I visited a builder of farm-machinery frames that runs its own welding cells and repairs them itself. Two things cost it shifts: torch cables that snag on clamps, and failed drives that wait for a specialist. It wants a floor-standing six-axis arc welding robot, supplied with wire feeder and torch. With similar customers I expect 400 a year.

- Reach is 2,012 mm from the base axis to the wrist centre, with 6 kg payload.
- The wire tip should repeat within ±0.1 mm.
- The frames lie around the robot, so it must swing 150° to either side. The first two axes should turn at 160°/s and the third at 169°/s.
- The hall crane lifts 350 kg, and the robot must go in as one piece.
- It stands on the customer's floor plates: four M16 anchors, 280 mm across by 304 mm front to back.
- The cabinet's leads end in two size 16B rectangular connectors.
- Welding is at 350 A, 60% duty, with 0.8 to 1.6 mm wire. The air-cooled torch the customer stocks has a 28 mm cable.
- There is spatter, grinding dust and some splashing, so IP54.
- Operators change wire several times a week, without tools.
- The customer's own fitters must be able to change any axis motor within a shift, with hand tools and a hoist, and run the old programs without teaching them again. They would like few different spares.

Works cost should stay under 10,000 dollars without the cabinet.

We are a machine shop with an assembly hall. We can't grind gear teeth, and tooling made for one piece has to pay back within the first year.

# The design

The heaviest case is the arm stretched level with 6 kg at its end. The payload itself asks little of the shoulder: 6 × 9.81 × 1.81 m = 107 N m at the wrist centre, and 18 more if it hangs 300 mm beyond. The arm's own weight makes the rest. I estimate 966 N m in all at J2 and 240 N m at J3, both to be confirmed by weighing the first arm.

I divide the reach as 200 mm from the base axis to J2, 840 mm from J2 to J3, then a forearm 206 mm above J3 and 950 mm long to the wrist centre. That gives 200 + 840 + √(206² + 950²) = 2,012 mm.

**Where the torch cable goes**

A cable slung outside the forearm is cheap and quick to change, but it is what snags today. I run it inside. It passes J4 through a conduit of 50 mm bore, lies between two forearm beams, and goes down through a 41 mm liner in the wrist. The 28 mm cable has room in both.

The feeder could stand on the floor, but then the torch cable would have to cross J1, J2 and J3. I put it on a shelf behind the elbow, where its wire line lies within 60 mm of the J4 axis. Its weight also hangs behind J3, against the forearm's.

**The shoulder and the turn at the floor**

J2 gets a 3 kW servo motor of 9.5 N m and a 126:1 cycloidal reducer. At 85% efficiency, 9.5 × 126 × 0.85 = 1,017 N m; the reducer is rated at 1,000. Against 966 that is a thin margin. A spring balancer would widen it, but it is one more thing to buy, maintain and swing past the fixtures, so I leave it out.

For J1 a hollow reducer would let the cables rise straight up the middle. It would also be a different and dearer unit. I use the J2 motor and reducer again, so one set of spares serves both joints, and lead the cables round it. J1 lifts nothing; it only speeds the arm up and slows it down, with a peak of 2,450 N m.

The cables pass J1 in two rolling loops inside the 340 mm drum, each in a 30 mm spring guard. Motor power and the J1 and J2 encoder leads take the left one; welding, gas, feeder control and the other encoders take the right. The upper and lower legs are 185 mm apart, so the bend radius is only about 90 mm. That is tight for continuous flexing. I use single cores for power and two welding cores of 35 mm² in place of one of 70, and treat the loops as wear parts. How long they last is to be tested, and a worn lead is renewed whole, as it has no plug between its ends.

J3 has a 1 kW motor and a smaller 126:1 reducer: 3.2 × 126 × 0.85 = 343 N m against 240. On all three joints the input gear is screwed to the motor shaft and comes out with the motor, by four flange screws.

Stop pins with polyurethane sleeves limit J1 to J3. At J1 the 50 mm sleeve runs at 206 mm radius and meets the base's block at about 167°, so ±165° is usable. The pins are pressed in and have a thread to draw them after a crash.

**Iron below, aluminium above**

Welded frames would need long jigging and machining afterwards. Pressure dies for housings this large would not pay back over 400 pieces. Sand casting suits the volume and the cost aim, and cores give me hollow sections.

The base is grey cast iron; waist and lower arm are ductile iron. An aluminium lower arm of the same section would bend about 2.4 times as far. With 10 mm walls its smallest section between the hubs has about 155 cm³, so even the full J2 peak makes 2,450 / 155 = 16 MPa. Stiffness matters here, not strength. From the elbow outward every kilogram loads J2 and J3, so elbow, forearm tube, forearm and wrist are A356.

The belt covers are A356 too. The flat covers, shelf and feeder housing are laser-cut sheet steel, bent where needed, which takes no die.

**The wrist round the cable**

J4 uses a strain wave reducer with a 56 mm hollow shaft, driven by a motor beside it through a 30:60 belt. It is rated at 76 N m. A 6 kg load 300 mm off the axis needs 6 × 9.81 × 0.3 = 18 N m.

The J5 and J6 motors sit at the forearm's root, away from the arc, with a belt in each beam. J5 has an 80:1 strain wave unit rated at 34 N m, against the same 18 N m plus a little for the wrist.

J6 is harder, because the cable occupies its centre. A hollow strain wave unit like that at J4 has a 150 mm flange and weighs 4.6 kg, too much for the end of the arm. I use plain gears round the cable: belt 15:56, bevels 16:24, and a 17-tooth pinion on a 79-tooth hollow gear, 26:1 together. That gives 0.64 × 26 × 0.85 = 14 N m. A load 100 mm off the J6 axis needs 6.

The hollow gear is a thin ring that a quench would distort, and we can't grind teeth. So it is hobbed last, in tempered 42CrMo4, on its ground journal, then nitrided and lapped with its pinion.

The pinion's bearings sit in an eccentric sleeve that sets the spur play to 0.02 mm; shims set the bevels to 0.03. At the wire, 95 mm off the axis, that is (0.02/39.5 + 0.03/18 × 17/79) × 95 = 0.08 mm. The J6 input shaft lies on the J5 axis, so the controller has to turn J6 whenever J5 moves.

**Leads, assembly and repair**

From the waist the harness passes J2 in a guard and runs inside the lower arm to the elbow, where its motor and encoder trunks end in a cable box. The welding cable stays outside the arm, where it cools. The J5 and J6 leads pass J4 in a loop with a plug at each end, so the loop can be renewed without taking out belt or reducer. A phenolic mount insulates the torch: no screw or pin runs through from torch to flange.

We build upward: waist with its J1 drive onto the base, J2 drive, lower arm, elbow, J4 reducer, tube and forearm. The wrist goes between the beams and is screwed to the J5 reducer. Its gears are then set, the wrist belts tensioned, the cables drawn in and the covers closed. Feeder and torch come last.

Each axis has a machined zero for a setting pin or key, so a new motor's encoder can be set to the old position. The brake leaves with the motor, so the arm must hang on the hoist before a J2 or J3 motor is unscrewed.

The feeder's left side is a door with a finger latch. It folds back 180° for threading wire.

**Against the brief**

Three changes named below are not yet in the model: it still has the lifting eyes on the foot, the notches and gaps of the feeder housing are still unsealed, and the torch cable has neither its guard nor its guide.

- Reach: met, 2,012 mm.
- Payload 6 kg: J3 to J6 have margin by calculation; J2 has about 3% with the load at the wrist centre and half that with it 300 mm further out, on estimated weights. To be tested, as is the tilting load on the reducers' output bearings, once worked out against their ratings. If the weighed arm takes J2 past 1,000 N m, it needs the balancer or a larger drive.
- Repeatability ±0.1 mm: to be tested. The J6 play takes much of it, and no encoder sits on an output; what the other joints add is still to be worked out.
- Swing: met, ±165°.
- Speed: to be tested. 160°/s needs 160 × 126 / 6 = 3,360 rpm at J1 and J2, and 169°/s needs 3,549 at J3. All three motors give their rated power at about 3,000 rpm, so the top speeds lie above that, with less torque. Raising the level arm at 160°/s takes 966 × 2.79 / 0.85 = 3,170 W from a 3 kW motor, so its short-time torque there must be worked out before release, or a larger one fitted.
- Mass: met, 303 kg with feeder and torch.
- Lifting in one piece: missed. The four M12 lifting eyes sit on the foot, below the centre of gravity, and the robot could tip over in its slings. Before release the lifting points must move above that centre. With the arm raised it lies over half a metre up, and the waist's rim is only 359 mm high, so eyes on the rim would still be too low. To be worked out are a folded pose for the lift, the centre of gravity in that pose, and points above it from which the slings clear the arm and feeder. The lift is then to be tested.
- Floor plates and connectors: met, 18 mm holes on 280 by 304 mm and two 16B housings.
- 350 A: 5 A/mm² in the two cores; their temperature in the J1 loop is to be tested. The feed unit takes 0.8 to 1.6 mm wire.
- IP54: missed at the feeder housing, which has open notches for wire and torch cable, gaps round the door and its latch, and a 0.5 mm gap between the hood's right wall and the frame. All of these must be sealed before release, with the wire still changed without tools. To be worked out are a split entry at each notch, as the feed unit is lowered in with its inlet through the rear one, a soft seal along the door's edges and the 1 mm seam at its hinges, a foam strip between the hood's right wall and the frame, and a cover for the latch's slot in the floor. The rest is to be tested, as the drum and forearm joints rely on felt strips.
- Wire change without tools: met for a new reel of the same size. Another size also needs a matching contact tip and feed rolls; that is to be tested.
- Snagging: to be tested; between the beams the torch cable is open from above and below, and about 265 mm of it lies open between feeder and elbow. A guard over the beams and a guide at the elbow's mouth must be added; the model has only their tapped holes.
- Motor change within a shift: to be tested, J6 first, and with it whether the pins restore the zeros closely enough for the old programs. J2's pin is 130 mm from the axis, so 0.01 mm of play moves the stretched wrist 0.14 mm; the pins' fits must be set to suit.
- Few spares: six motors of four kinds.
- Cost: not costed. Quotes must still show whether it stays under 10,000 dollars and the casting patterns pay back within the first year. The shared J1 and J2 drive, sand castings, flat sheet and the missing balancer serve it.

design.py (build123d, millimetres) builds the pieces and their assembly, and ends with product, the parts list, where each made piece names the folder of its shop programs. Its other words: bodies: what moves as one, the first standing still; joins: how the copies of a body hold; joints: a tree, each at 0 in the pose drawn; after: joints that move first; holds_by: the pair that keeps a setting, or hand, or load; stops: copies that meet at the end of a range; couples: gears, screws, belts and cables; cables: drawn only; order: each copy with the way it comes from, and how far; show: about six seconds of the product at work; stands: false if it is held, hung or bolted down; mounted: what a wall, door or bench holds; yearly: how many are made in a year; spec: the ratings, loads, sizes and flows of such a product; drives: what moves each axis; tools: tool points with their payload; unit: two parts of one bought reducer or screw. Part 1 of 6:

FILE: design.py
"""Six-axis hollow-wrist arc welding robot: 2,012 mm reach, 6 kg payload, with wire feeder and torch."""
import math
from dataclasses import dataclass
from functools import cache

from build123d import *


# Axes. Forward is +y, and the motors point to -x.
J2_Y, J2_Z = 200, 522
ARM_L = 840  # J2 to J3
J4_RISE = 206  # J3 to the J4 axis
ROOT_Y = 505  # J3 to the forearm's root, along J4
WRIST_Y = 445  # forearm's root to the wrist centre
ARM_LEAN, ELBOW_TILT = 29, 21

STOCK = 3  # machining stock on castings
GASKET, RUBBER_SHEET, FOAM_SHEET = 1, 1.2, 1.5  # gaskets as squeezed, and as cut: rubber under cast covers, foam under sheet ones
PITCH = {3: 0.5, 4: 0.7, 5: 0.8, 6: 1, 8: 1.25, 10: 1.5, 12: 1.75}
CLEAR = {3: 3.4, 4: 4.5, 5: 5.5, 6: 6.6, 8: 9, 10: 11, 12: 13.5}
SPIGOT_PLAY = 0.04  # off the diameter of every spigot that enters an H7 bore
PRESS = 0.02  # on the diameter of every journal under a bearing's inner ring
BOND = 0.03  # on the diameter of every seat whose outer ring is bonded in with retaining compound
POINT = 140  # drill point
LEFT, RIGHT, BACK, FORE, DOWN, UP = (Vector(*v) for v in [(-1, 0, 0), (1, 0, 0), (0, -1, 0), (0, 1, 0), (0, 0, -1), (0, 0, 1)])

# Servo motors: frame, body length with brake, brake length, encoder cap (d, length), spigot (d, length), bolt circle, screw, flange, shaft (d, length), key,
# corner chamfer, and the power and encoder plugs (d, reach from the axis)
@dataclass(frozen=True)
class Servo:
    frame: float
    body: float
    brake: float
    cap: tuple
    spigot: tuple
    pcd: float
    screw: int
    flange: float
    shaft: tuple
    key: float
    chamfer: float
    plugs: tuple


MAIN_MOTOR = Servo(130, 165, 42, (92, 52), (110, 6), 145, 8, 12, (22, 55), 6, 14, ((32, 135), (26, 118)))
J3_MOTOR = Servo(90, 126, 34, (82, 20), (80, 4), 100, 6, 9, (16, 42), 5, 11, ((22, 64), (15, 58)))
J4_MOTOR = Servo(60, 96, 30, (54, 18), (50, 3), 70, 5, 7, (14, 30), 5, 4, ((16, 39), (12, 39)))
WRIST_MOTOR = Servo(60, 92, 30, (54, 18), (50, 3), 70, 5, 7, (11, 30), 4, 4, ((16, 39), (12, 39)))


# Cycloidal reducers, measured from the face that the flange seats on: flange (d, thickness), its bolt circle (d, count, screw),
# body (d, depth), output (d, height), its bolt circle, the depth of the link's pilot, and the motor's face behind the seat
@dataclass(frozen=True)
class Cycloid:
    flange: tuple
    case_bolts: tuple
    body: tuple
    output: tuple
    output_bolts: tuple
    pilot: float
    motor_at: float
    motor: Servo


MAIN_GEAR = Cycloid((208, 13), (192, 16, 8), (176, 44), (150, 27), (120, 12, 10), 4, 79, MAIN_MOTOR)
J3_GEAR = Cycloid((159, 11), (146, 12, 6), (130, 38), (112, 23), (88, 10, 8), 3, 67, J3_MOTOR)
DOWEL_D, DOWEL_L = 8, 20
DOWEL_PLAY = 0.1  # base, lower arm and belt cover slip over dowels that are pressed into their partners
HUB_RECESS, HUB_SEAL = (56, 12), 60  # grease that has passed a reducer gathers in a recess of the link, inside an O-ring, and leaves by a plug
O_RING_CORD, O_RING_GAP, O_RING_ROOM = 2, 1.5, 5.4  # squeezed by a quarter, in a step that it fills to 78%
STOP_D, STOP_L, STOP_SHANK, STOP_BOSS, STOP_SLEEVE = 36, 26, (32, 28), (48, 40), (35, 50, 24)  # a steel pin, pressed into a boss, in a polyurethane sleeve
ZERO_PIN, ZERO_KEY = 6, 6  # at its zero, each axis takes a setting pin or key
EARTH_SEAT = (22, 1.5)  # a bare spot face under each earth lug

# Base
DRUM_D, DRUM_H, DRUM_WALL = 340, 203, 12  # the drum has no flat top of its own: it is open under the waist, for the cable loop
DRUM_SEAL = (323, 335, 4)  # a felt strip on its rim, which the waist squeezes to 3
FOOT_X, FOOT_Y, FOOT_H, FOOT_RELIEF = 171, 183, 22, 6
FOOT_PAD, FOOT_PAD_H = [(FOOT_X - 3, 72, 5), (FOOT_X - 3, FOOT_Y - 4, 7), (72, FOOT_Y - 4, 5), (112, 112)], 2  # on each corner, under the anchor and the lifting eye
FOOT_COVE, BOX_COVE = 6, 20  # where the drum rises from the foot and from the connector box
ANCHORS = [(x, y) for x in (-140, 140) for y in (-152, 152)]
FIXTURE_HOLES = [(-133, 0), (133, 0), (0, 133), (0, -133)]  # the base is screwed down by these for milling, and they are plugged
EYE_HOLES, EYE_COLLAR = [(x, y) for x in (-157, 157) for y in (-126, 126)], 30  # M12, for DIN 580 lifting eyes, whose 54 mm rings turn clear of the drum
BOX_X, BOX_Z0, BOX_Z1, BOX_WALL, NECK_X, BOX_CORNER = 172, 12, 160, 11, 122, 7
PANEL_Y, PANEL_T = -320, 4
PANEL_SCREWS = [(x, z) for x in (-160, 0, 160) for z in (BOX_Z0 + 9, BOX_Z1 - 9)]
STOP_BLOCK, STOP_BLOCK_PAD, J1_MARK_Y = (21, -250, 191), (36, 2), -238  # half width, rear end, top; the length and height of the raised end
J1_SEAT = 169  # the waist's lowest face
PEDESTAL_Z = J1_SEAT - MAIN_GEAR.output[1] + MAIN_GEAR.pilot
PEDESTAL_UNDER, PEDESTAL_MOUTH = 118, 196
# The harness passes J1 in two mirrored rolling loops, each in a spring guard. Pairs hold for the leg on the base and the leg under the waist; angles count from the rear
LOOP_D, LOOP_R, LOOP_CLIP_ANGLES, LOOP_BEND, LOOP_ROOM = 30, (140, 127), (35, 37), (121, 100), (18, 234)  # the bend: where it begins at mid travel, and how far it reaches
LOOP_PAD = (20, 2)  # under each clip on the drum's floor
J1_OUTLET, BASE_EARTH = (0, -93, 134), (0, -290, 56)  # bosses that are reached through the panel's opening
DRAFT = math.tan(math.radians(1))

# Waist
SEAL_TRACK = (320, 350)
SKIRT_D, SKIRT_Z, TUB_Z, FLOOR_Z, RIM_Z, TUB_WALL = 380, 206, 229, 247, 359, 13
SHOULDER_D, SHOULDER_X0, J2_SEAT = 236, -6, 54
TUB_Y = -12  # the centre of the tub's rear half
TUB_ROWS = [(TUB_Z, 206, 198), (RIM_Z, 213, 250), (445, 214, 298), (535, 212, 326)]  # height, radius, front
RIM_LINE = [(20, RIM_Z), (130, 369), (215, 398), (255, 424)]  # (y, z) of the rim where it climbs toward the shoulder
RIM_GUSSET = [(-172, 364), (SHOULDER_X0 + 4, 498), (J2_SEAT, 498), (J2_SEAT, 364)]  # (x, z) of the front wall, which goes on up to it
RIM_DIP = [(134, 600), (134, 372), (176, 326, 30), (400, 326), (400, 600)]  # on the right it falls again at the front, for the lower arm
TUB_PAD_X, TUB_PADS, TUB_PAD_HOLES = -218, (20, -98), (258, 323)
TUB_EYE = [(0, 0), (54, 0), (54, 9), (40, 16, 8), (40, 38), (0, 38)]  # the flared hole between them
SIDE_BOX = (256, -115, -10, 234, 357)  # outer face, rear, front, bottom, top
SIDE_WINDOW, SIDE_WINDOW_AT, SIDE_WALL = (26, 46), (228, 300), 8  # in its front, for a grommet
GUARD_D, GUARD_CLIP = 35, (212, 45, 274)  # from this boss to the lower arm, the harness lies in a spring guard
TUB_COVER_T, TUB_COVER_Y = 2, -52
TUB_BOSS, TUB_BOSS_X = [(258, 412, 5), (272, 412), (289, 444), (276, 444, 5)], (-37, -15)  # on the front wall, under the J2 motor
TUB_COVER_SCREWS = [Vector(0, TUB_Y, RIM_Z) + Vector(197, 0).rotate(Axis.Z, a) for a in (-42, -82, -122, -162)]
TUB_COVER_BOSS = (14, 26, 5)  # under each of them, inside the rim: diameter, length, edge
TUB_DRAIN, WAIST_EARTH = (16, 14), (118, -30, FLOOR_Z + 8)  # the drain's y and diameter
# The loops' ends rise into a hump of the tub's floor, and leave it by two grommets
HUMP_PLAN, HUMP_Z, HUMP_WALL = [(38, -159, 18), (76, -117, 10), (54, -92, 10), (14, -113, 20), (-14, -113, 20), (-54, -92, 10), (-76, -117, 10), (-38, -159, 18)], 274, 8
HARNESS_HOLE, HARNESS_HOLES = 36, [(x, -136) for x in (-24, 24)]
J1_PAD, J2_PAD = MAIN_MOTOR.frame / 2 - 4.5, MAIN_MOTOR.frame / 2 + 9  # half widths of the motors' pads
J1_STOP = Vector(0, 206, STOP_BLOCK[2] + 5)
J1_MARK_HALF = 19  # half width of the zero mark's lug
J2_MARK_X, J2_MARK_R, J2_ZERO = 34, 130, 7  # when the zero marks meet, the lower arm leans so many degrees forward
J2_TRAVEL = (155, -100)  # its two ends, forward from the zero marks
J2_STOP_R, J2_STOP_ANGLES = 131, (182, -128.2)  # forward from upright

# Lower arm, from J2 at z = 0 to J3 at z = ARM_L. Lines are (y, z) for front and back, (x, z) for the two sides.
J2_HUB_R, J3_HUB_R, ARM_WALL = 112, 86, 10
ARM_BACK = [(-112, 0), (-120, 150), (-119, 290), (-118, 420), (-112, 560), (-96, 700), (-86, ARM_L)]
ARM_FRONT = [(112, 0), (75, 125), (53, 265), (43, 400), (48, 525), (66, 660), (86, ARM_L)]
ARM_INNER = [(84, -120), (84, 0), (95, 140), (108, 275), (115, 410), (112, 530), (102, 640), (84, 745), (72, ARM_L), (70, 935)]
ARM_OUTER = [(122, -120), (132, 0), (165, 150), (199, 290), (208, 400), (205, 490), (192, 585), (159, 700), (122, ARM_L), (112, 935)]
J3_SEAT = 42
J2_OUTPUT, J3_OUTPUT = J2_SEAT + MAIN_GEAR.output[1], J3_SEAT + J3_GEAR.output[1]
J2_GRIP, J3_GRIP = 23, 21  # the hubs' thickness under the screws
HUB_PORTS = (38, 4)  # plugged grease outlets
ARM_LUG, ARM_LUG_X = [(-50.5, 102, 3), (20, 118, 3), (16, 150, 4), (-46, 142, 4)], 58
LUG_ROOM = 1.5  # the lug's flanks are milled so far clear of the stop sleeves at the ends of J2's travel
J3_LUG, J3_LUG_X, J3_LUG_ANGLES, J3_MARK_R = (15, 86, 112), 46, (0, -77), 102  # half width, from and to radius
ARM_WINDOWS = [(-22, 175, 265), (-10, 625, 715)]  # y, from and to z: the harness goes in and out
ARM_CLIPS = [(211, -88, 330), (194, -88, 620)]  # tapped bosses for the hose that brings the wire from the user's reel
HARNESS_D, HARNESS_CLIPS = 33, [(168, 4, 150), (154, 16, 732)]  # a clip holds the harness outside each window
WELD_D, WELD_CLIPS = 11, [(211, 20, 330), (211, 20, 480)]  # between these the welding cable's two cores stay outside, where they cool
ARM_PADS = [(211, -70, 480), *WELD_CLIPS]  # the casting lies on these while it is machined
ARM_ROOM, ARM_DRAIN, ARM_EARTH = (100, ARM_L - 48), (155, -60, 107), (196, 30, 240)
J3_COLLAR_D = 160  # the room's upper end follows the J3 hub round this collar, which keeps the wall even
LUG_PAD, LUG_PAD_Y = [(95, 90), (122, 90), (122, 116, 20), (99, 156), (95, 130)], (-48, 18)  # (x, z), from and to y: inside the beam, it ties the J2 lug to the hub and feeds it

# Elbow housing, with J3 at the origin and J4 along y. Outlines are (y, z, radius).
ELBOW_DRUM_R, ELBOW_X0, COWL_X, ROOF_Z, COWL_Y = 90, -10, -65, 95, -112
NECK_LINE = [(124, 175, 7), (121, 80, 20), (10, ROOF_Z, 120), (COWL_Y, ROOF_Z, 9), (COWL_Y, -38, 16), (-50, -62, 20)]
NECK_FRONTS = [[(56, -58, 20), (150, 62, 80), (196, 175, 7)], [(60, -62, 20), (196, 66, 80), (290, 175, 7)]]  # at its left and its right face
COWL_LINE = [(COWL_Y + 11, -100), (130, -100), (130, 0, 10), (78, 16, 16), (78, 68, 26), (-20, ROOF_Z - 15, 60), (COWL_Y + 11, ROOF_Z - 15, 12)]
PORT_Y, PORT_Z, PORT_D, PORT_X, GROMMET_D = 126, 60, 76, -67, 25
PORT_BORE, NECK_WAY = 40, [(102, 44, 8), (130, 38, 8), (169, 104, 8), (146, 104, 5), (140, 92, 10), (104, 70, 8)]  # the leads' way down the neck
NECK_THROAT, NECK_THROAT_X = [(138, 70), (148, 68), (186, 116, 10), (186, 150), (163, 150), (163, 120, 10), (138, 90)], (-15, 29)
SERVICE_CLIP, SERVICE_CLIP_D = (6, 35, 95), 25  # on the neck: it takes the pull of welding cable, gas hose and feeder lead where they have passed J3
BARREL_R, BARREL_Y1, BARREL_MOUTH = 90, 300, 156
BARREL_SEAL = (158, 166, 4)  # a felt strip on its end, which the forearm tube squeezes to 3
CASE_Y0, CASE_FLOOR, CASE_Y1, CASE_R, CASE_END_R, CASE_RIM = 116, 134, 142, 92, 46, 10
COVER_FACE_Y, COVER_ARM_Y, COVER_DISC_R, MOUTH_D, COVER_POCKET = 78, 90, 65, 76, 16
RIBS, RIB_X0, RIB_X1, RIB_TOP = (152, 232), -45, 80, 309
CABLE_BOX = (160, 130, 285, 132, 282)  # outer face, rear, front, bottom, top
LID, PLATE_T = (88, 158, 132, 283), 2
TRUNK_PLUGS, TRUNK_PLUG_HOLES, LID_EARTH = [(121, 174), (121, 223)], 17, (141, 212)
GLAND_PAD_X, GLANDS = 108, (158, 196, 234)
SPOUT = [(112, 137), (156, 90), (226, 156), (182, 203)]
SPOUT_X0, SPOUT_X1, SPOUT_WALL, SPOUT_HOLE = 132, 190, 7, 36
LEAD_TIE = (41, -68)  # a spare thread in the drum, under the motor
J3_PAD = J3_MOTOR.frame / 2 + 8
J3_STOP_R, J3_STOP_ANGLE = 107, 104  # forward from straight down; it meets a lug of the lower arm at each end
SHELF_SCREWS, SHELF_TONGUE = [(x, y) for x in (-42, 18) for y in (-88, -54)], -36
SHELF_TAB_SCREWS = [(-48, COWL_Y, z) for z in (-14, 50)]
J4_BORE = 50
# The J4 reducer goes in from the belt case, so that only its case and the slow output lie in the barrel. It is sized as the cycloidal ones.
# Input: the hollow shaft's diameter, its reach behind the seat, bolt circle, screws
J4_SEAT, J4_OUTPUT = 148, 200
J4_FLANGE, J4_BOLTS, J4_BODY, J4_HOLLOW = (150, 10), (138, 12, 5), (126, 44), 56
J4_OUT, J4_OUT_BOLTS, J4_INPUT = (92, J4_OUTPUT - J4_SEAT), (76, 8, 6), (72, 19, 64, 6)
DUCT_D, DUCT_Y, PARTITION_Y = 164, (163, 186), 193  # the J3 and J4 leads lie in a ring-shaped duct round the reducer's case, walled off from all that turns
# The J5 and J6 leads pass J4 in a rolling loop round the tube's hub, in a spring guard; angles count from below, toward the left
J4_LOOP_D, J4_LOOP_R, J4_LOOP_Y, J4_LOOP_ENDS, J4_LOOP_BEND = 18, 66, (212, 358), (-20, -25), (80, 90)
J4_LOOP_CLIP = (110, 229, 155)  # on a boss in the cable box, under the lid
# The torch cable's conduit turns with the forearm: diameter, wall, rear end. Its seat takes any drawn tube, and it is bonded there while an O-ring in the hub holds it on the axis
CONDUIT, CONDUIT_SEAT, CONDUIT_PLAY, CONDUIT_RING = (J4_BORE + 2, 1, 83), 27, 0.5, (4, 3.2, 5.4)  # the O-ring: cord, as squeezed, room
MOUTH_SEAL, MOUTH_SEAL_Y = (CONDUIT[0], 65, 8), 85  # its rear end runs in a lip seal of the belt cover, which two dowels centre
MOUTH_BUSH, BUSH_PRESS = (56, 10), 0.08  # an acetal ring, which the torch cable slides on; it does not touch the conduit
BUSH_COLLAR, BUSH_RECESS = (59, 1.5), (CONDUIT[0] + 1, 3)  # it is pressed in from inside, and the lip seal shuts its collar in; the conduit ends in its recess
FLOAT = 0.5  # behind each bearing that only carries a side load
J4_TEETH, J4_BELT_Y = (30, 60, 95), 125  # motor pulley, large pulley, belt
BELT_PITCH, BELT_W = 5, 9  # HTD 5M

# Forearm tube, from the J4 output forward
TUBE_R, TUBE_WALL, TUBE_FLANGE = 86, 8, 14
TUBE_HUB, TUBE_WEB = (106, 92), (372, 382)  # the hub that reaches into the barrel: outside and bore; the web that it stands on: from and to y
WEB_SLOT, SADDLE = (19, -49, -79), (14, 38, 2.5, 12)  # the leads pass the web: width, from and to angle; the guard's saddle: width, length, foot, screws from its middle
ROOT_R, ROOT_PILOT, ROOT_STEP, ROOT_RECESS, ROOT_BOLTS, ROOT_GRIP = 69, (122, 4), 96, 7, (108, 8, 6), 28
SMALL_DOWEL = (6, 16)

# Forearm, with the root's face at the origin. Outlines are (y, z, radius).
BEAM_X, SIDE_COVER_X, END_R, BEAM_SLOPE, BEAM_RIM = 90, 107, 61, 10, 11
ROOT_FLANGE_R = 83
BEAM_ROOT = [(160, 118, 320), (24, 118, 26), (24, -12, 18), (112, -12, 34), (150, 8, 40)]
BEAM_INNER = [(58, 46), (58, 285), (73, 325), (73, 520)]  # (x, y) of a beam's inner face
BEAM_FLOOR = [(71, 0), (71, 290), (80, 320), (80, 520)]  # (x, y) of the belt room's floor
MOTOR_BOX_Y, MOTOR_BOX_Z, MOTOR_BOX_WALL, WRIST_MOTOR_Z, MOTOR_SEAT_X = 228, 29, 8, 66, 68
MOTOR_PLATE, PLATE_SLOTS = (100, 62, 5, 46), [(u, v) for u in (-41, 41) for v in (-15, 15)]
BELT_SLACK = 4  # each wrist motor slides so far toward J5, and its belt lifts off
LEAD_WINDOW, LEAD_WINDOW_Y, LEAD_WINDOW_WALL = (86, 36), 127, 4  # in the motor box's floor: the plugs are reached through it
ROOT_WINDOW, ROOT_WINDOW_Z, ROOT_WINDOW_WALL = (26, 13), 39, 6  # the leads come into the motor box by a bulkhead plug in the root
ROOT_WINDOW_RELIEF = 2  # past that wall the window widens sideways and upward, and its floor runs on level
ROOT_PLUG, ROOT_PLUG_HOLES = (24, 11, 12, 22, 2), [(-19, -4), (19, -4)]  # width, height, reach forward and backward, flange
SIDE_SCREWS = [(440, 60), (278, 95), (116, 112), (28, 53), (68, -8), (205, 0), (330, -30), (440, -58), (504, 0)]  # near these, on the rim
SIDE_SEAT_X, TOP_BOSSES = 95, [(x, 235, 114) for x in (-72, 72)]  # tapped, for a guard over the torch cable
WRIST_BELT_X, J5_TEETH, J6_TEETH = 94, (24, 24, 170), (15, 56, 148)
PULLEY_ROOM, PULLEY_RELIEFS = 3, (52, 94)  # the covers are milled out over the pulleys
# J5 reducer: the seat is on the output's side of the flange
J5_SEAT, J5_FLANGE, J5_BOLTS, J5_BODY, J5_OUT, J5_OUT_BOLTS, J5_SHAFT = -62, (93, 8), (83, 8, 4), (72, 17), (56, 21), (25, 6, 5), (10, 39)
J5_BOSS, J5_DOWEL_PCD = (112, -47), 42
J5_BEARING, J5_BEARING_X = (60, 78, 10), 76
J5_MARK = (-19, -52, 4)  # (y, z) on the wrist, and the pin: with the wrist straight, it goes in through the right beam's rim

# Wrist, with its centre at the origin and the tool along -z
RING_Z0, RING_Z1, SEAL_RING_T, FLANGE_Z = -64, -100, 9, -122
RING_PLAN = [(-60, -26, 40), (-26, -60, 40), (36, -60, 30), (71, -36, 8), (71, 36, 8), (36, 60, 30), (-26, 60, 40), (-60, 26, 40)]
CHEEK_R, CHEEK_X0, CHEEK_X1, GEAR_CASE_X0, GEAR_CASE_X1, GEAR_CASE_R, GEAR_CASE_W = 38, -44, -30, 25, 71, 32, 56
MODULE, SPUR_TEETH, BACKLASH = 1, (17, 79), 0.02  # as set with the eccentric, once the pair is lapped
BEVEL_MODULE, BEVEL_TEETH, BEVEL_FACE, BEVEL_BACKLASH = 1.5, (16, 24), 7, 0.03  # as set with the shims
PINION_X = MODULE * sum(SPUR_TEETH) / 2
INPUT_BEARING, INPUT_BEARING_X = (10, 26, 12), 73.5  # 3000, double-row angular contact
PINION_BEARING, PINION_BEARINGS_Z = (12, 32, 10), (-56, -34)  # 6201
ECCENTRIC, THROW = (40, 27, 2), 0.5  # the sleeve round them: diameter, hole and thickness of its shoulder; how far its bore is off centre
SHIMS, SHIM_T = {"Input shim": (19, 26), "Pinion shim": (28, 40)}, 0.5  # DIN 988, picked to suit at assembly
TRUNNION_BORE, TRUNNION_PCD, TRUNNION_ANGLES, TRUNNION_X1 = 35, 48, (30, 150, 210, 330), 87.5
J6_BEARING, J6_BORE, J6_GEAR_Z, J6_GEAR_SEAL, J6_SEAL = (60, 90, 13), 45, (-84, -74), (55, 68, 8), (70, 85, 8)
SEAL_RING_D, SEAL_RING_BOLTS, J6_BOLTS = 116, (103, 6), (53, 6)
RING_CLAMP = 0.3  # the J6 bearing's split outer ring, which may be 0.12 narrow, stands so far out of its seat, and the seal ring clamps it
GREASE_BOSS, GREASE_Z = (-52, -28, 20), -82  # x, y, diameter
WRIST_LUG = (-58, -44, 16, 62)  # from and to x, from and to y: its whole width is rooted in the ring
LINER_BORE, LINER_COLLAR = 41, (54, 1.7)
FLANGE_D, FLANGE_PILOT, FLANGE_BOLTS, FLANGE_DOWEL, GEAR_DOWEL = 88, (62, 7), (76, 6), (4, 10), (4, 10)

# Torch, from the flange down
MOUNT_L, MOUNT_END_D, TORCH_SPIGOT = 82, 76, 22
TORCH_BOLTS, TORCH_GRIP, TORCH_INSERT = (56, 4), 12, (6, 10)  # the torch is screwed from below into steel inserts, and pinned
SENSOR_L, HOLDER_L, NECK_D, NECK_STRAIGHT, NECK_R, NECK_BEND, NECK_END, NOZZLE_L = 34, 33, 19, 75, 110, 35, 8, 104

# Connector panel: places are (x, z)
HOODS, HOOD_CUTOUT, HOOD_HOLES = [(44, 82), (112, 82)], (35, 86), (32, 103)  # size 16B
FEEDER_SOCKET, FEEDER_SOCKET_D, FEEDER_SOCKET_PCD = (-97, 118), 26, 40
GAS_FITTING, GAS_THREAD = (-47, 119), 14
WELD_TERMINAL, WELD_THREAD = (-101, 63), 24
BOARD_POSTS, BOARD_SIZE, BOARD_T, POST_L = [(-16, 64), (-16, 123)], (34, 70), 1.6, 10
BOARD_PLUGS = [(6, -14), (6, -21.5), (-6, 14)]  # from the battery, from its successor, to the encoders
BATTERY_CLIP, BATTERY = (-43, 56), (26, 50)
PANEL_EARTH = (78, 112)

# Feeder shelf and rails, in the elbow's coordinates
SHELF_T, SHELF_X, SHELF_Y0, SHELF_Y1, SHELF_LIP, SHELF_DEPTH, SHEET_CORNER = 3, 65, -386, -119, 27, 150, 6
SHELF_TAB = (-34, -28, 64)  # its end, bottom and top
SHELF_SLOTS = [[(-140, 61, 3), (-152, 45, 3), (-200, 69, 6), (-193, 84, 6)], [(-142, 9, 3), (-156, -7, 3), (-297, 65, 6), (-288, 80, 6)]]
TRAY_X, TRAY_Y0, TRAY_Y1, TRAY_H = 42, -362, -135, 24
TRAY_SCREWS = [(x, y) for x in (-20, 20) for y in (-335, -160)]
RAIL_Y0, RAIL_Y1, RAIL_H, RAIL_PITCH, RAIL_HOLES, RAIL_HOLE_Z = -380, -200, 27, 15, 11, 114
TRAY_HOLES, RAIL_SCREWS = (-275, -155), (-335, -215)  # the tray's spare holes, and those with nuts

# Wire feeder, from its rear left bottom corner
FEEDER_AT, FEEDER_W, FEEDER_L, FEEDER_H, FEEDER_CHAMFER = (-98, -435, 130), 188, 245, 203, 35
HOOD_T, FRAME_T, PANE_T, NOTCH_X, NOTCH_Z = 1.5, 3, 2, 71, (40, 70)
DOOR_WINDOWS, LATCH_SLOT = [(50, 101, 84, 127, 7), (147, 199, 86, 129, 7)], (113, 146, 19, 73, 1.5)
HOOD_BAND = [(8, 128), (51, 168), (157, 168), (183, 137)]
HOOD_SCREWS = [(93, 181), (166, 168)]
DOOR_X, DOOR_SEAM, DOOR_OPEN, HINGES_Y = 70, 1, 180, (26, 209)  # the hood's left side is a door, which swings up and lies back on its hinges
HINGE, HINGE_KNUCKLE, HINGE_SCREWS = (22, 30, 11), 6, (6, 8)  # width, length, height of the axis; the screws lie so far from the axis and from the middle
LATCH_BOLT, LATCH_TRAVEL = (6, 10, 14), 5  # from and to x, width: it drops into a slot of the frame's floor
FEEDER_SCREWS = [(x, y) for x in (-24 - FEEDER_AT[0], 24 - FEEDER_AT[0]) for y in (135, 215)]
SERVICE_HOLE, SERVICE_D = (112, 74), 26  # gas hose and feeder lead come in at the front, and so does the welding cable, in line with its lug
FEED_MOTOR, FEED_MOTOR_PCD = (134, 93), 104
WIRE_X, WIRE_Z, ROLLS_Y, ROLL_D = 44, 90, (100, 152), 40
POWER_BOSS = (42, 186, 50)  # on the feed head, the live side of the insulator: the welding cable is bolted to it

# Bought parts. Screw heads are (diameter, height, key).
CAP_HEADS = {3: (5.5, 3, 2.5), 4: (7, 4, 3), 5: (8.5, 5, 4), 6: (10, 6, 5), 8: (13, 8, 6), 10: (16, 10, 8), 12: (18, 12, 10)}  # ISO 4762
BUTTON_HEADS = {3: (5.7, 1.65, 2), 4: (7.6, 2.2, 2.5), 5: (9.5, 2.75, 3), 6: (10.5, 3.3, 4), 8: (14, 4.4, 5)}  # ISO 7380
WASHERS = {4: (4.3, 9, 0.8), 5: (5.3, 10, 1), 6: (6.4, 12, 1.6), 8: (8.4, 16, 1.6)}  # ISO 7089
TOOTHED_WASHER, CONICAL_WASHER, BALL_WASHER = (4.3, 8, 0.5), (8.4, 18, 2), (6.4, 12, 4)  # DIN 6798 A and DIN 6796, pressed flat; DIN 6319 C on its seat D
CLINCH_NUT = (6.4, 0.9, 8.7, 2)  # M5: shank and body, each as diameter and length
UNIT_GAP = 0.45  # between the parts of a reducer, where its rollers and teeth lie
BELT_BACK, BELT_LAND, BELT_TOOTH = 1.17, 0.57, [(0.58, 1.94), (1.07, 1.61), (1.44, 0.97), (1.8, 0)]  # HTD 5M
PULLEY_W, PULLEY_FLANGE, PULLEY_GROOVE = 14, 1.5, (3.3, 3.05, 2.16, 1.48)  # groove: mouth, bottom, depth, corner
ENTRY_LIP = (2.5, 2)  # the lips of the cable entries: width, thickness
CLIP_EAR, CLIP_T = 8, 2
LUG, WELD_LUG = (4.3, 8, 1.6, 14, 4.2, 7), (8.4, 22, 4.5, 42, 16, 22)  # ring terminals: hole, palm, its thickness, from the hole to the end, barrel, its length
HOUSING_SIZE, HOUSING_FLANGE, HOUSING_H, PLUG_HOOD_H = (43, 94), 6, 27, 72  # size 16B, with its gasket
FEED_FLANGE, FEED_BODY, FEED_EAR = (96, 22), (84, 92), 5

# Cables: their diameters, and where each lies in a bundle or an entry
# The power lines are single cores in a braided sleeve, each drawn as one
CABLE_D = {"J1 power": 13, "J2 power": 13, "power": 14, "J3 power": 9, "J4 power": 7, "J5 power": 6.5, "J6 power": 6.5, **{f"J{k} encoder": 6 for k in range(1, 7)}, "encoders": 10,
           "weld A": WELD_D, "weld B": WELD_D, "feeder": 9, "gas": 8, "earth": 3.5}
TORCH_CABLE_D = 28
J1_BUNDLES = [{"power": (0, 7.3), "J1 power": (-6.5, -4.5), "J2 power": (6.5, -4.5), "J1 encoder": (-10, 5), "J2 encoder": (10, 5)},
              {"weld A": (6.5, 5.5), "weld B": (6.5, -5.5), "encoders": (-9, 0), "feeder": (-3.5, 8.5), "gas": (-3.5, -8.5)}]
SIDE_BUNDLE = {"power": (-5, -3), "encoders": (-6, 10), "weld A": (6.5, 6), "weld B": (6.5, -8.5), "feeder": (3, 17), "gas": (-2, -16.5), "earth": (8, 19)}
ARM_BUNDLE = {"power": (-8.5, -3.5), "encoders": (-7, 8.5), "weld A": (9.5, 5), "weld B": (9, -6), "feeder": (2, 12), "gas": (0, -12), "earth": (0.5, 1)}
SPOUT_BUNDLE, SERVICE_BUNDLE = {"power": (0, -7), "encoders": (0, 7)}, {"weld A": (3, 5.5), "weld B": (3, -5.5), "feeder": (-6.8, 4), "gas": (-6.5, -4.8)}
FEEDER_BUNDLE, WELD_BUNDLE = {"feeder": (-5.5, 0), "gas": (5.5, 0)}, {"weld A": (0, WELD_D / 2), "weld B": (0, -WELD_D / 2)}
PORT_BUNDLE = {"J3 power": (-4, 4), "J3 encoder": (-4, -4), "J4 power": (4.5, 4), "J4 encoder": (4, -4)}
J4_BUNDLE = {"J5 power": (-3.3, 3.3), "J6 power": (3.3, 3.3), "J5 encoder": (3.3, -3.3), "J6 encoder": (-3.3, -3.3)}
WRIST_LEADS = {"J6 encoder": -9.5, "J5 power": -3.3, "J6 power": 3.3, "J5 encoder": 9.5}  # side by side


# ---------------------------------------------------------------- sketch planes and plain features


def side(x):
    """Sketch plane for (y, z)."""
    return Plane.YZ.offset(x)


def across(y):
    """Sketch plane for (x, z)."""
    return Plane.XZ.offset(-y)


def level(z):
    """Sketch plane for (x, y)."""
    return Plane.XY.offset(z)


def facing(at, out):
    return Plane(origin=at, x_dir=FORE if abs(out.X) > 0.9 else RIGHT, z_dir=out)


def round_about(at, out, pcd, angles):
    return [facing(at, out).from_local_coords(Vector(pcd / 2, 0).rotate(Axis.Z, angle)) for angle in angles]


def ring(at, out, pcd, count, start=0):
    """The points of a bolt circle."""
    return round_about(at, out, pcd, [start + 360 * k / count for k in range(count)])


def moved(points, by):
    return [Vector(p) + by for p in points]


def outline(plane, corners):
    """A face through corners (u, v) or (u, v, radius)."""
    spots, turns = [Vector(*c[:2]) for c in corners], []
    for k, (corner, p) in enumerate(zip(corners, spots)):
        a, b = (spots[k - 1] - p).normalized(), (spots[(k + 1) % len(spots)] - p).normalized()
        half, r = math.radians(a.get_angle(b)) / 2, corner[2] if len(corner) > 2 else 0
        turns.append((p + a * (r / math.tan(half)), p + (a + b).normalized() * (r / math.sin(half) - r), p + b * (r / math.tan(half))) if r else (p,))
    edges = []
    for turn, after in zip(turns, turns[1:] + turns[:1]):
        edges += [Edge.make_three_point_arc(*turn)] if len(turn) > 1 else []
        edges += [Edge.make_line(turn[-1], after[0])] if (turn[-1] - after[0]).length > 1e-6 else []
    return plane * Face(Wire(edges))


def inset(corners, by):
    """The corners of the outline that lies further in; corners run anticlockwise."""
    spots, out = [Vector(*c[:2]) for c in corners], []
    for k, (corner, p) in enumerate(zip(corners, spots)):
        a, b = (p - spots[k - 1]).normalized(), (spots[(k + 1) % len(spots)] - p).normalized()
        p = p + UP.cross(a + b) * (by / (1 + a.dot(b)))
        out.append((p.X, p.Y, max(corner[2] - math.copysign(1, a.cross(b).Z) * by, 2) if len(corner) > 2 and corner[2] else 0))
    return out


def oblong(u0, u1, v0, v1, r=0):
    return [(u0, v0, r), (u1, v0, r), (u1, v1, r), (u0, v1, r)]


def pear(plane, big, big_r, small, small_r):
    """Two circles and their tangents."""
    big, small = Vector(*big), Vector(*small)
    way = (small - big).normalized()
    a, b = (way.rotate(Axis.Z, s * math.degrees(math.acos((big_r - small_r) / (small - big).length))) for s in (1, -1))
    return plane * Face(Wire([
        Edge.make_three_point_arc(big + a * big_r, big - way * big_r, big + b * big_r), Edge.make_line(big + b * big_r, small + b * small_r),
        Edge.make_three_point_arc(small + b * small_r, small + way * small_r, small + a * small_r), Edge.make_line(small + a * small_r, big + a * big_r)]))


def prism(face, way, length, edge=0):
    """A face drawn out along way, with the far edges rounded."""
    solid = Solid.extrude(face, way * length)
    return solid.fillet(edge, solid.faces().sort_by(Axis((0, 0, 0), way))[-1].edges()) if edge else solid


def lofted(*faces, ruled=True):
    return Solid.make_loft([f.outer_wire() for f in faces], ruled)


def rod(at, way, d, length, edge=0):
    return prism(Face(Wire.make_circle(d / 2, facing(at, way))), way, length, edge)


def block(x0, x1, y0, y1, z0, z1, edge=0):
    box = Solid.make_box(x1 - x0, y1 - y0, z1 - z0, Plane((x0, y0, z0)))
    return box.fillet(edge, box.edges()) if edge else box


def turned(profile, at=(0, 0, 0), way=UP):
    """A profile of (diameter, height) or (diameter, height, corner radius), revolved."""
    return facing(at, way) * Solid.revolve(outline(Plane.XZ, [(p[0] / 2, *p[1:]) for p in profile]), 360, Axis.Z)


def strip(plane, line, t):
    """The section of bent sheet: line is its outside, which turns left at every bend; the inside radius is t."""
    ends = [Vector(*p) + UP.cross(Vector(*b) - Vector(*a)).normalized() * t for p, a, b in ((line[0], *line[:2]), (line[-1], *line[-2:]))]
    outer = [line[0], *[(*p, 2 * t) for p in line[1:-1]], line[-1]]
    inner = [(u, v, t) for u, v, _ in inset(outer, t)[1:-1]]
    return outline(plane, [*outer, (ends[1].X, ends[1].Y), *inner[::-1], (ends[0].X, ends[0].Y)])


def place(at, out=UP, x_dir=None):
    """Where a piece goes whose z points along `out`."""
    return Location(Plane(origin=at, x_dir=x_dir, z_dir=out) if x_dir else facing(at, out))


def opening(size, by=0):
    """A round hole of a diameter, or a window of (width, height), made larger all round."""
    if isinstance(size, tuple):
        return outline(level(0), oblong(-size[0] / 2 - by, size[0] / 2 + by, -size[1] / 2 - by, size[1] / 2 + by, 6 + by))
    return Face(Wire.make_circle(size / 2 + by))


def clip_centre(d):
    """Where a P-clip holds its cable, from its screw."""
    return Vector(-d / 2 - CLIP_EAR, 0, d / 2 + CLIP_T)


def blend(builder, solid, radius):
    """Joins a boss to a casting with a fillet all round the seam."""
    before = builder.part
    add(solid)
    fillet(new_edges(before, solid, combined=builder.part), radius)


# ---------------------------------------------------------------- machined features
# Each lies at `at` on a finished face and is reached from the side `out`. The castings' programs are made from these lists.


@dataclass
class Skim:
    """A free face, milled flat over `size`."""
    name: str
    at: tuple
    out: Vector
    size: tuple
    over: float = 2 * STOCK

    def solids(self):
        w, h = self.size
        return [prism(outline(facing(self.at, self.out), oblong(-w / 2, w / 2, -h / 2, h / 2)), self.out, self.over)]


@dataclass
class Pocket:
    """A face between walls, milled flat inside a rounded rectangle."""
    name: str
    at: tuple
    out: Vector
    size: tuple
    corner: float = 10
    over: float = 2 * STOCK

    def solids(self):
        w, h = self.size
        return [prism(outline(facing(self.at, self.out), oblong(-w / 2, w / 2, -h / 2, h / 2, self.corner)), self.out, self.over)]


@dataclass
class Seat:
    """A round recess; `free` is the diameter that is open already, `island` what stays in a groove, `fit` an H7 bore."""
    name: str
    at: tuple
    out: Vector
    d: float
    depth: float
    free: float = 0
    over: float = 0
    fit: bool = False
    lead: float = 0
    island: float = 0

    @property
    def inner(self):
        return self.island if self.depth else self.free - 2

    def solids(self):
        mouth = [(self.d, -self.lead), (self.d + 2 * self.lead, 0)] if self.lead else [(self.d, self.over)]
        return [turned([(self.inner, -self.depth), (self.d, -self.depth), *mouth, (self.inner, self.over)], self.at, self.out)]


@dataclass
class BackFace:
    """A ring-shaped face on the far side of a wall, reached through the hole `free`."""
    name: str
    at: tuple
    out: Vector
    d: float
    free: float
    over: float = STOCK + 1

    def solids(self):
        return [rod(self.at, -self.out, self.d, self.over)]


@dataclass
class Holes:
    """Holes of one kind: drill, tap (d is the thread), ream, or flat (a counterbore). `depth` is that of the full size."""
    name: str
    at: list
    out: Vector
    kind: str
    d: float
    depth: float
    over: float = 0

    @property
    def drill(self):
        return round(self.d - PITCH[self.d] + 0.01, 1) if self.kind == "tap" else round(self.d - 0.2, 1) if self.kind == "ream" else self.d

    @property
    def drilled(self):
        return self.depth + (2 * PITCH[self.d] if self.kind == "tap" else 1 if self.kind == "ream" else 0)

    @property
    def tip(self):
        return self.drilled + (0 if self.kind == "flat" else self.drill / 2 / math.tan(math.radians(POINT / 2)))

    def solids(self):
        step = [(self.drill, -self.depth), (self.d, -self.depth)] if self.drill < self.d else []
        return [turned([(0, -self.tip), (self.drill, -self.drilled), *step, (self.d, self.over), (0, self.over)], p, self.out) for p in self.at]


def o_ring_step(name, at, out, d, free, depth=O_RING_GAP):
    """The step at the mouth of a bore, where an O-ring lies round the spigot."""
    return Seat(f"{name} O-ring", at, out, d + O_RING_ROOM, depth, free=free)


def bore(points, out, d, depth, over=0):
    """Plain holes in the piece that is being built."""
    add([rod(Vector(p) + out * over, -out, d, depth + over) for p in points], mode=Mode.SUBTRACT)


def machine(cuts):
    """Takes the features off the piece that is being built."""
    for cut in cuts:
        add(cut.solids(), mode=Mode.SUBTRACT, clean=False)


def by_name(cuts, name):
    return next(c for c in cuts if c.name == name)


# ---------------------------------------------------------------- seats that all three main joints share


def reducer_seat(gear, at, out, back, port, pad, corner=6.5):
    """The housing's side of a cycloidal joint: the reducer comes from `out`, its motor from behind. The grease inlet lies on the wall `back` of the seat."""
    at, motor = Vector(at), gear.motor
    pcd, count, screw = gear.case_bolts
    face, depth = at - out * gear.motor_at, gear.body[1] + 2
    return [
        Seat("reducer face", at, out, gear.flange[0] + 32, 0, free=gear.body[0] - 2 * STOCK, over=STOCK),
        o_ring_step("reducer", at, out, gear.body[0], gear.body[0] - 2 * STOCK),
        Seat("reducer bore", at - out * O_RING_GAP, out, gear.body[0], depth - O_RING_GAP, free=motor.spigot[0] - 2 * STOCK, fit=True, lead=0.4),
        Seat("motor bore", at - out * depth, out, motor.spigot[0], gear.motor_at - depth + STOCK + 1, free=motor.spigot[0] - 2 * STOCK, fit=True),
        Holes("reducer screws", ring(at, out, pcd, count, 180 / count), out, "tap", screw, 2.5 * screw + 1),
        Pocket("motor face", face, -out, (2 * pad + 4, 2 * pad + 4), corner, over=STOCK + 1),
        o_ring_step("motor", face, -out, motor.spigot[0], motor.spigot[0] - 2 * STOCK),
        Seat("motor lead-in", face + out * O_RING_GAP, -out, motor.spigot[0] - 0.2, 0.6, free=motor.spigot[0] - 2 * STOCK, lead=0.5),
        Holes("grease inlet", [at - out * back + port * (gear.body[0] / 2 - 4.5)], -out, "tap", 6, back - depth + 2, over=3),
        Holes("motor screws", ring(face, -out, motor.pcd, 4, 45), -out, "tap", motor.screw, 2 * motor.screw + 1)]


def seat_room(gear, at, out):
    """What the core leaves open in that seat."""
    body, spigot, depth = gear.body[0] - 2 * STOCK, gear.motor.spigot[0] - 2 * STOCK, gear.body[1] + 2 - STOCK
    return turned([(0, 10), (0, -gear.motor_at - 10), (spigot, -gear.motor_at - 10), (spigot, -depth), (body, -depth, 3), (body, 10)], at, out)


def output_points(gear, at, out):
    """Screws and dowel on a reducer's output face."""
    pcd, count, _ = gear.output_bolts
    return ring(at, out, pcd, count, 180 / count), ring(at, out, pcd, 1)


def output_seat(gear, at, out, grip):
    """The link's side: a pilot for the output, whose face lies at `at` and looks against `out`."""
    at, screws, dowel = Vector(at), *output_points(gear, at, out)
    return [
        Seat("output pilot", at + out * gear.pilot, out, gear.output[0], gear.pilot, free=HUB_RECESS[0], fit=True, lead=0.8),
        Seat("output O-ring", at, out, HUB_SEAL + 2 * O_RING_CORD, O_RING_GAP, free=HUB_RECESS[0]),
        Holes("output screws", screws, out, "drill", CLEAR[gear.output_bolts[2]], grip + STOCK + 1),
        Holes("dowel", dowel, out, "ream", DOWEL_D + DOWEL_PLAY, DOWEL_L / 2)]


def stop_seats(points, out):
    d, length = STOP_SHANK
    return [cut for p in points for cut in (Seat("stop face", p, out, STOP_SLEEVE[1] + 2, 0, free=2, over=STOCK), Seat("stop seat", p, out, d, length + 1, fit=True, lead=0.5))]


def stop_boss(at, out):
    return rod(at + out * STOCK, -out, *STOP_BOSS, 5)

def earth_point(at, out):
    d, depth = EARTH_SEAT
    return [Holes("earth seat", [Vector(at) + out * depth], out, "flat", d, depth, over=1), Holes("earth screw", [at], out, "tap", 4, 8)]


def earth_boss(at, out, length):
    return rod(Vector(at) + out * EARTH_SEAT[1], -out, EARTH_SEAT[0] - 2, length)


STOP_FIT = STOP_SHANK[0] + 0.04
STOP_PROFILE = [
    (0, -STOP_SHANK[1]), (STOP_FIT - 1, -STOP_SHANK[1]), (STOP_FIT, 1.5 - STOP_SHANK[1]), (STOP_FIT, -0.4), (STOP_FIT + 0.8, 0), (STOP_D, 0), (STOP_D, STOP_L - 2),
    (STOP_D + 3, STOP_L - 2), (STOP_D + 3, STOP_L - 0.5), (STOP_D + 2, STOP_L), (0, STOP_L)]
STOP_CUTS = [Holes("puller thread", [(0, 0, STOP_L)], UP, "tap", 10, 14)]


def make_stop():
    """Its rim keeps the sleeve on, and after a crash it is drawn by its thread."""
    with BuildPart() as stop:
        add(turned(STOP_PROFILE))
        machine(STOP_CUTS)
    return stop.part


# ---------------------------------------------------------------- base

BOX_PLAN = [(-NECK_X, -60), (-NECK_X, -208, 24), (-BOX_X, -243, 14), (-BOX_X, PANEL_Y - 5), (BOX_X, PANEL_Y - 5), (BOX_X, -243, 14), (NECK_X, -208, 24), (NECK_X, -60)]
PANEL_OPENING = oblong(-BOX_X + 21, BOX_X - 21, BOX_Z0 + 18, BOX_Z1 - 18, 8)


def loop_clips(leg, z, out):
    """The left and the right clip of the loops' legs. The screws stand inside the lower leg and outside the upper."""
    inward = [FORE.rotate(Axis.Z, hand * LOOP_CLIP_ANGLES[leg]) for hand in (-1, 1)]
    return [place(UP * z - way * (LOOP_R[leg] + out.Z * clip_centre(LOOP_D).X), out, way * out.Z) for way in inward]


BASE_CLIPS, WAIST_CLIPS = loop_clips(0, LOOP_ROOM[0] + LOOP_PAD[1], UP), loop_clips(1, LOOP_ROOM[1], DOWN)


def cove(z, radius, plan):
    """A blend between the drum and a face that it rises from, as far as the plan reaches. It runs into both at a slight angle."""
    d, leg = DRUM_D + DRAFT * (DRUM_H - 2 * z), 1.6 * radius
    blended = turned([(0, z - 4), (d + 2 * leg, z - 4), (d + 2 * leg, z - 1), (d + radius / 6, z + radius / 12, radius), (d - 2, z + leg), (0, z + leg)])
    return blended & lofted(outline(level(z - 5), plan), outline(level(z + leg + 1), inset(plan, 1)))


@cache
def base_body():
    """The outside of the base, drafted from the top of the foot."""
    lean, foot = DRAFT * DRUM_H, oblong(-FOOT_X - 1, FOOT_X + 1, -FOOT_Y, FOOT_Y, 10)
    (half, rear, top), (length, raised) = STOP_BLOCK, STOP_BLOCK_PAD
    with BuildPart() as box:
        loft([outline(level(z), inset(BOX_PLAN, by)) for z, by in ((BOX_Z0, 0.4), (FOOT_H, 0), (BOX_Z1, DRAFT * (BOX_Z1 - FOOT_H)))], ruled=True)
        fillet([e for e in box.edges().group_by(Axis.Z)[-1] if PANEL_Y < e.center().Y < -70], BOX_CORNER)
    with BuildPart() as base:
        add(turned([(0, FOOT_H - 1), (DRUM_D + lean, FOOT_H - 1), (DRUM_D - lean, DRUM_H + STOCK), (0, DRUM_H + STOCK)]))
        blend(base, box.part.solid() & block(-200, 200, -400, 0, FOOT_H - 1, 200), 10)
        lug = lofted(outline(level(BOX_Z1 - 1), oblong(-half - 1, half + 1, rear - 1, -150, 7)), outline(level(top - raised), oblong(-half, half, rear, -150, 6)))
        blend(base, lug.fillet(3, lug.edges().group_by(Axis.Z)[-1]), 5)
        end = oblong(1 - half, half - 1, rear + 1, rear + length, 5)
        loft([outline(level(z), inset(end, by)) for z, by in ((top - raised - 4, 0), (top, 0.6))], ruled=True)
        add(box.part)
        loft([outline(level(z), inset(foot, by)) for z, by in ((-STOCK, 0.6), (FOOT_H, 0))], ruled=True)
        add(cove(FOOT_H, FOOT_COVE, oblong(1 - FOOT_X, FOOT_X - 1, -100, FOOT_Y - 2, 4)))
        add(cove(BOX_Z1, BOX_COVE, oblong(10 - NECK_X, NECK_X - 10, -220, -100, 4)))
        pad = lofted(outline(level(FOOT_H - 1), FOOT_PAD), outline(level(FOOT_H + FOOT_PAD_H), inset(FOOT_PAD, 1.5)))
        add([half_turn.rotate(Axis.Z, angle) for half_turn in (pad, pad.mirror(Plane.YZ)) for angle in (0, 180)])
        # the foot stands on its four corners
        for plane, way in ((side(-200), RIGHT), (across(-200), FORE)):
            extrude(outline(plane, [(-46, -STOCK), (46, -STOCK), (34, FOOT_RELIEF, 4), (-34, FOOT_RELIEF, 4)]), 400, way, mode=Mode.SUBTRACT)
    return base.part.solid()


@cache
def base_room():
    """The ring-shaped room for the cable loops, and the connector box."""
    bore, top = DRUM_D - 2 * DRUM_WALL, PEDESTAL_Z + STOCK
    with BuildPart() as room:
        add(turned([(216, LOOP_ROOM[0], 3), (bore, LOOP_ROOM[0], 6), (bore - 4, DRUM_H + STOCK), (0, DRUM_H + STOCK), (0, top), (174, top, 2)]))
        extrude(outline(level(BOX_Z0 + BOX_WALL + 3), inset(BOX_PLAN, BOX_WALL + 2)) & outline(level(BOX_Z0 + BOX_WALL + 3), oblong(-200, 200, PANEL_Y + 16, -112)),
                BOX_Z1 - BOX_Z0 - 2 * BOX_WALL - 3, UP)
        extrude(outline(across(PANEL_Y - 10), PANEL_OPENING), 30, FORE)
        add([rod(J1_OUTLET, FORE, 18, 26), *[rod(clip.position, DOWN, LOOP_PAD[0], 6) for clip in BASE_CLIPS]], mode=Mode.SUBTRACT)
        add([earth_boss(BASE_EARTH, BACK, 16), block(-10, 10, BASE_EARTH[1] - EARTH_SEAT[1], BASE_EARTH[1] + 14.5, BOX_Z0, BASE_EARTH[2])], mode=Mode.SUBTRACT)
        add(rod((0, 0, top + 1), DOWN, HUB_RECESS[0], HUB_RECESS[1] + MAIN_GEAR.pilot + STOCK + 1, 3))
        # the pedestal is open from below, for the screws of the J1 output
        add(turned([(0, -STOCK), (PEDESTAL_MOUTH, -STOCK), (152, PEDESTAL_UNDER - STOCK, 4), (0, PEDESTAL_UNDER - STOCK)]))
    return room.part


@cache
def base_casting():
    return base_body() - base_room()


BASE_JIG = [
    Holes("fixture holes", [(x, y, FOOT_RELIEF) for x, y in FIXTURE_HOLES], DOWN, "tap", 8, FOOT_H - FOOT_RELIEF + 2),
    Holes("loop clip screws", [clip.position for clip in BASE_CLIPS], UP, "tap", 6, 9),
    Holes("grease way", [J1_OUTLET], BACK, "drill", 6.8, -J1_OUTLET[1] - HUB_RECESS[0] / 2 + 2),
    Holes("grease outlet", [J1_OUTLET], BACK, "tap", 8, 12)]
BASE_CUTS = [
    Skim("foot", (0, 0, 0), DOWN, (2 * FOOT_X + 4, 2 * FOOT_Y + 2), over=STOCK),
    Holes("anchor holes", [(x, y, 0) for x, y in ANCHORS], DOWN, "drill", 18, FOOT_H + FOOT_PAD_H + 1),
    Holes("lifting eyes", [(x, y, 0) for x, y in EYE_HOLES], DOWN, "tap", 12, FOOT_H + FOOT_PAD_H + 4),
    Holes("output screw seats", output_points(MAIN_GEAR, (0, 0, PEDESTAL_UNDER - STOCK), UP)[0], DOWN, "flat", 18, STOCK, over=1),
    Seat("drum top", (0, 0, DRUM_H), UP, DRUM_D + 4, 0, free=DRUM_D - 32, over=STOCK),
    Seat("pedestal top", (0, 0, PEDESTAL_Z), UP, 180, 0, free=HUB_RECESS[0], over=STOCK),
    *output_seat(MAIN_GEAR, (0, 0, PEDESTAL_Z - MAIN_GEAR.pilot), UP, PEDESTAL_Z - MAIN_GEAR.pilot - PEDESTAL_UNDER),
    Holes("anchor seats", [(x, y, FOOT_H + FOOT_PAD_H) for x, y in ANCHORS], UP, "flat", 34, 1.5, over=1),
    Holes("eye seats", [(x, y, FOOT_H + FOOT_PAD_H) for x, y in EYE_HOLES], UP, "flat", EYE_COLLAR + 1, 1.5, over=1),
    Holes("zero mark", [(0, J1_MARK_Y, STOP_BLOCK[2])], UP, "ream", ZERO_PIN, 12, over=1),
    Skim("panel face", (0, PANEL_Y, (BOX_Z0 + BOX_Z1) / 2), BACK, (2 * BOX_X + 2, BOX_Z1 - BOX_Z0 + 2)),
    *earth_point(BASE_EARTH, BACK),
    Holes("panel screws", [(x, PANEL_Y, z) for x, z in PANEL_SCREWS], BACK, "tap", 5, 9)]


def make_base():
    with BuildPart() as base:
        add(base_casting())
        machine(BASE_JIG + BASE_CUTS)
    return base.part


# ---------------------------------------------------------------- waist


def tub_section(z, radius, front, wall=0):
    """Round at the rear; at the front it swells toward the shoulder, except on the right, where the lower arm swings by."""
    r, reach = radius - wall, front - TUB_Y - wall
    slant = r * math.sqrt(0.5)
    quarters = [
        [(-r, 0), (-r, -0.55 * r), (-0.55 * r, -r), (0, -r)], [(0, -r), (0.55 * r, -r), (r, -0.55 * r), (r, 0)],
        [(r, 0), (r, 0.265 * r), (0.895 * r, 0.52 * r), (slant, slant)], [(slant, slant), (slant - 75, slant + 62), (62, reach), (0, reach)],
        [(0, reach), (-0.6 * r, reach), (-r, 0.6 * reach), (-r, 0)]]
    return Face(Wire([Edge.make_bezier(*[(x, y + TUB_Y, z) for x, y in q]) for q in quarters]))


J2_STOPS = [Vector(J2_SEAT, J2_Y, J2_Z) + Vector(0, 0, J2_STOP_R).rotate(Axis.X, -angle) for angle in J2_STOP_ANGLES]
SIDE_ENTRY = place((SIDE_WINDOW_AT[0], SIDE_BOX[2] - SIDE_WALL, SIDE_WINDOW_AT[1]), FORE)
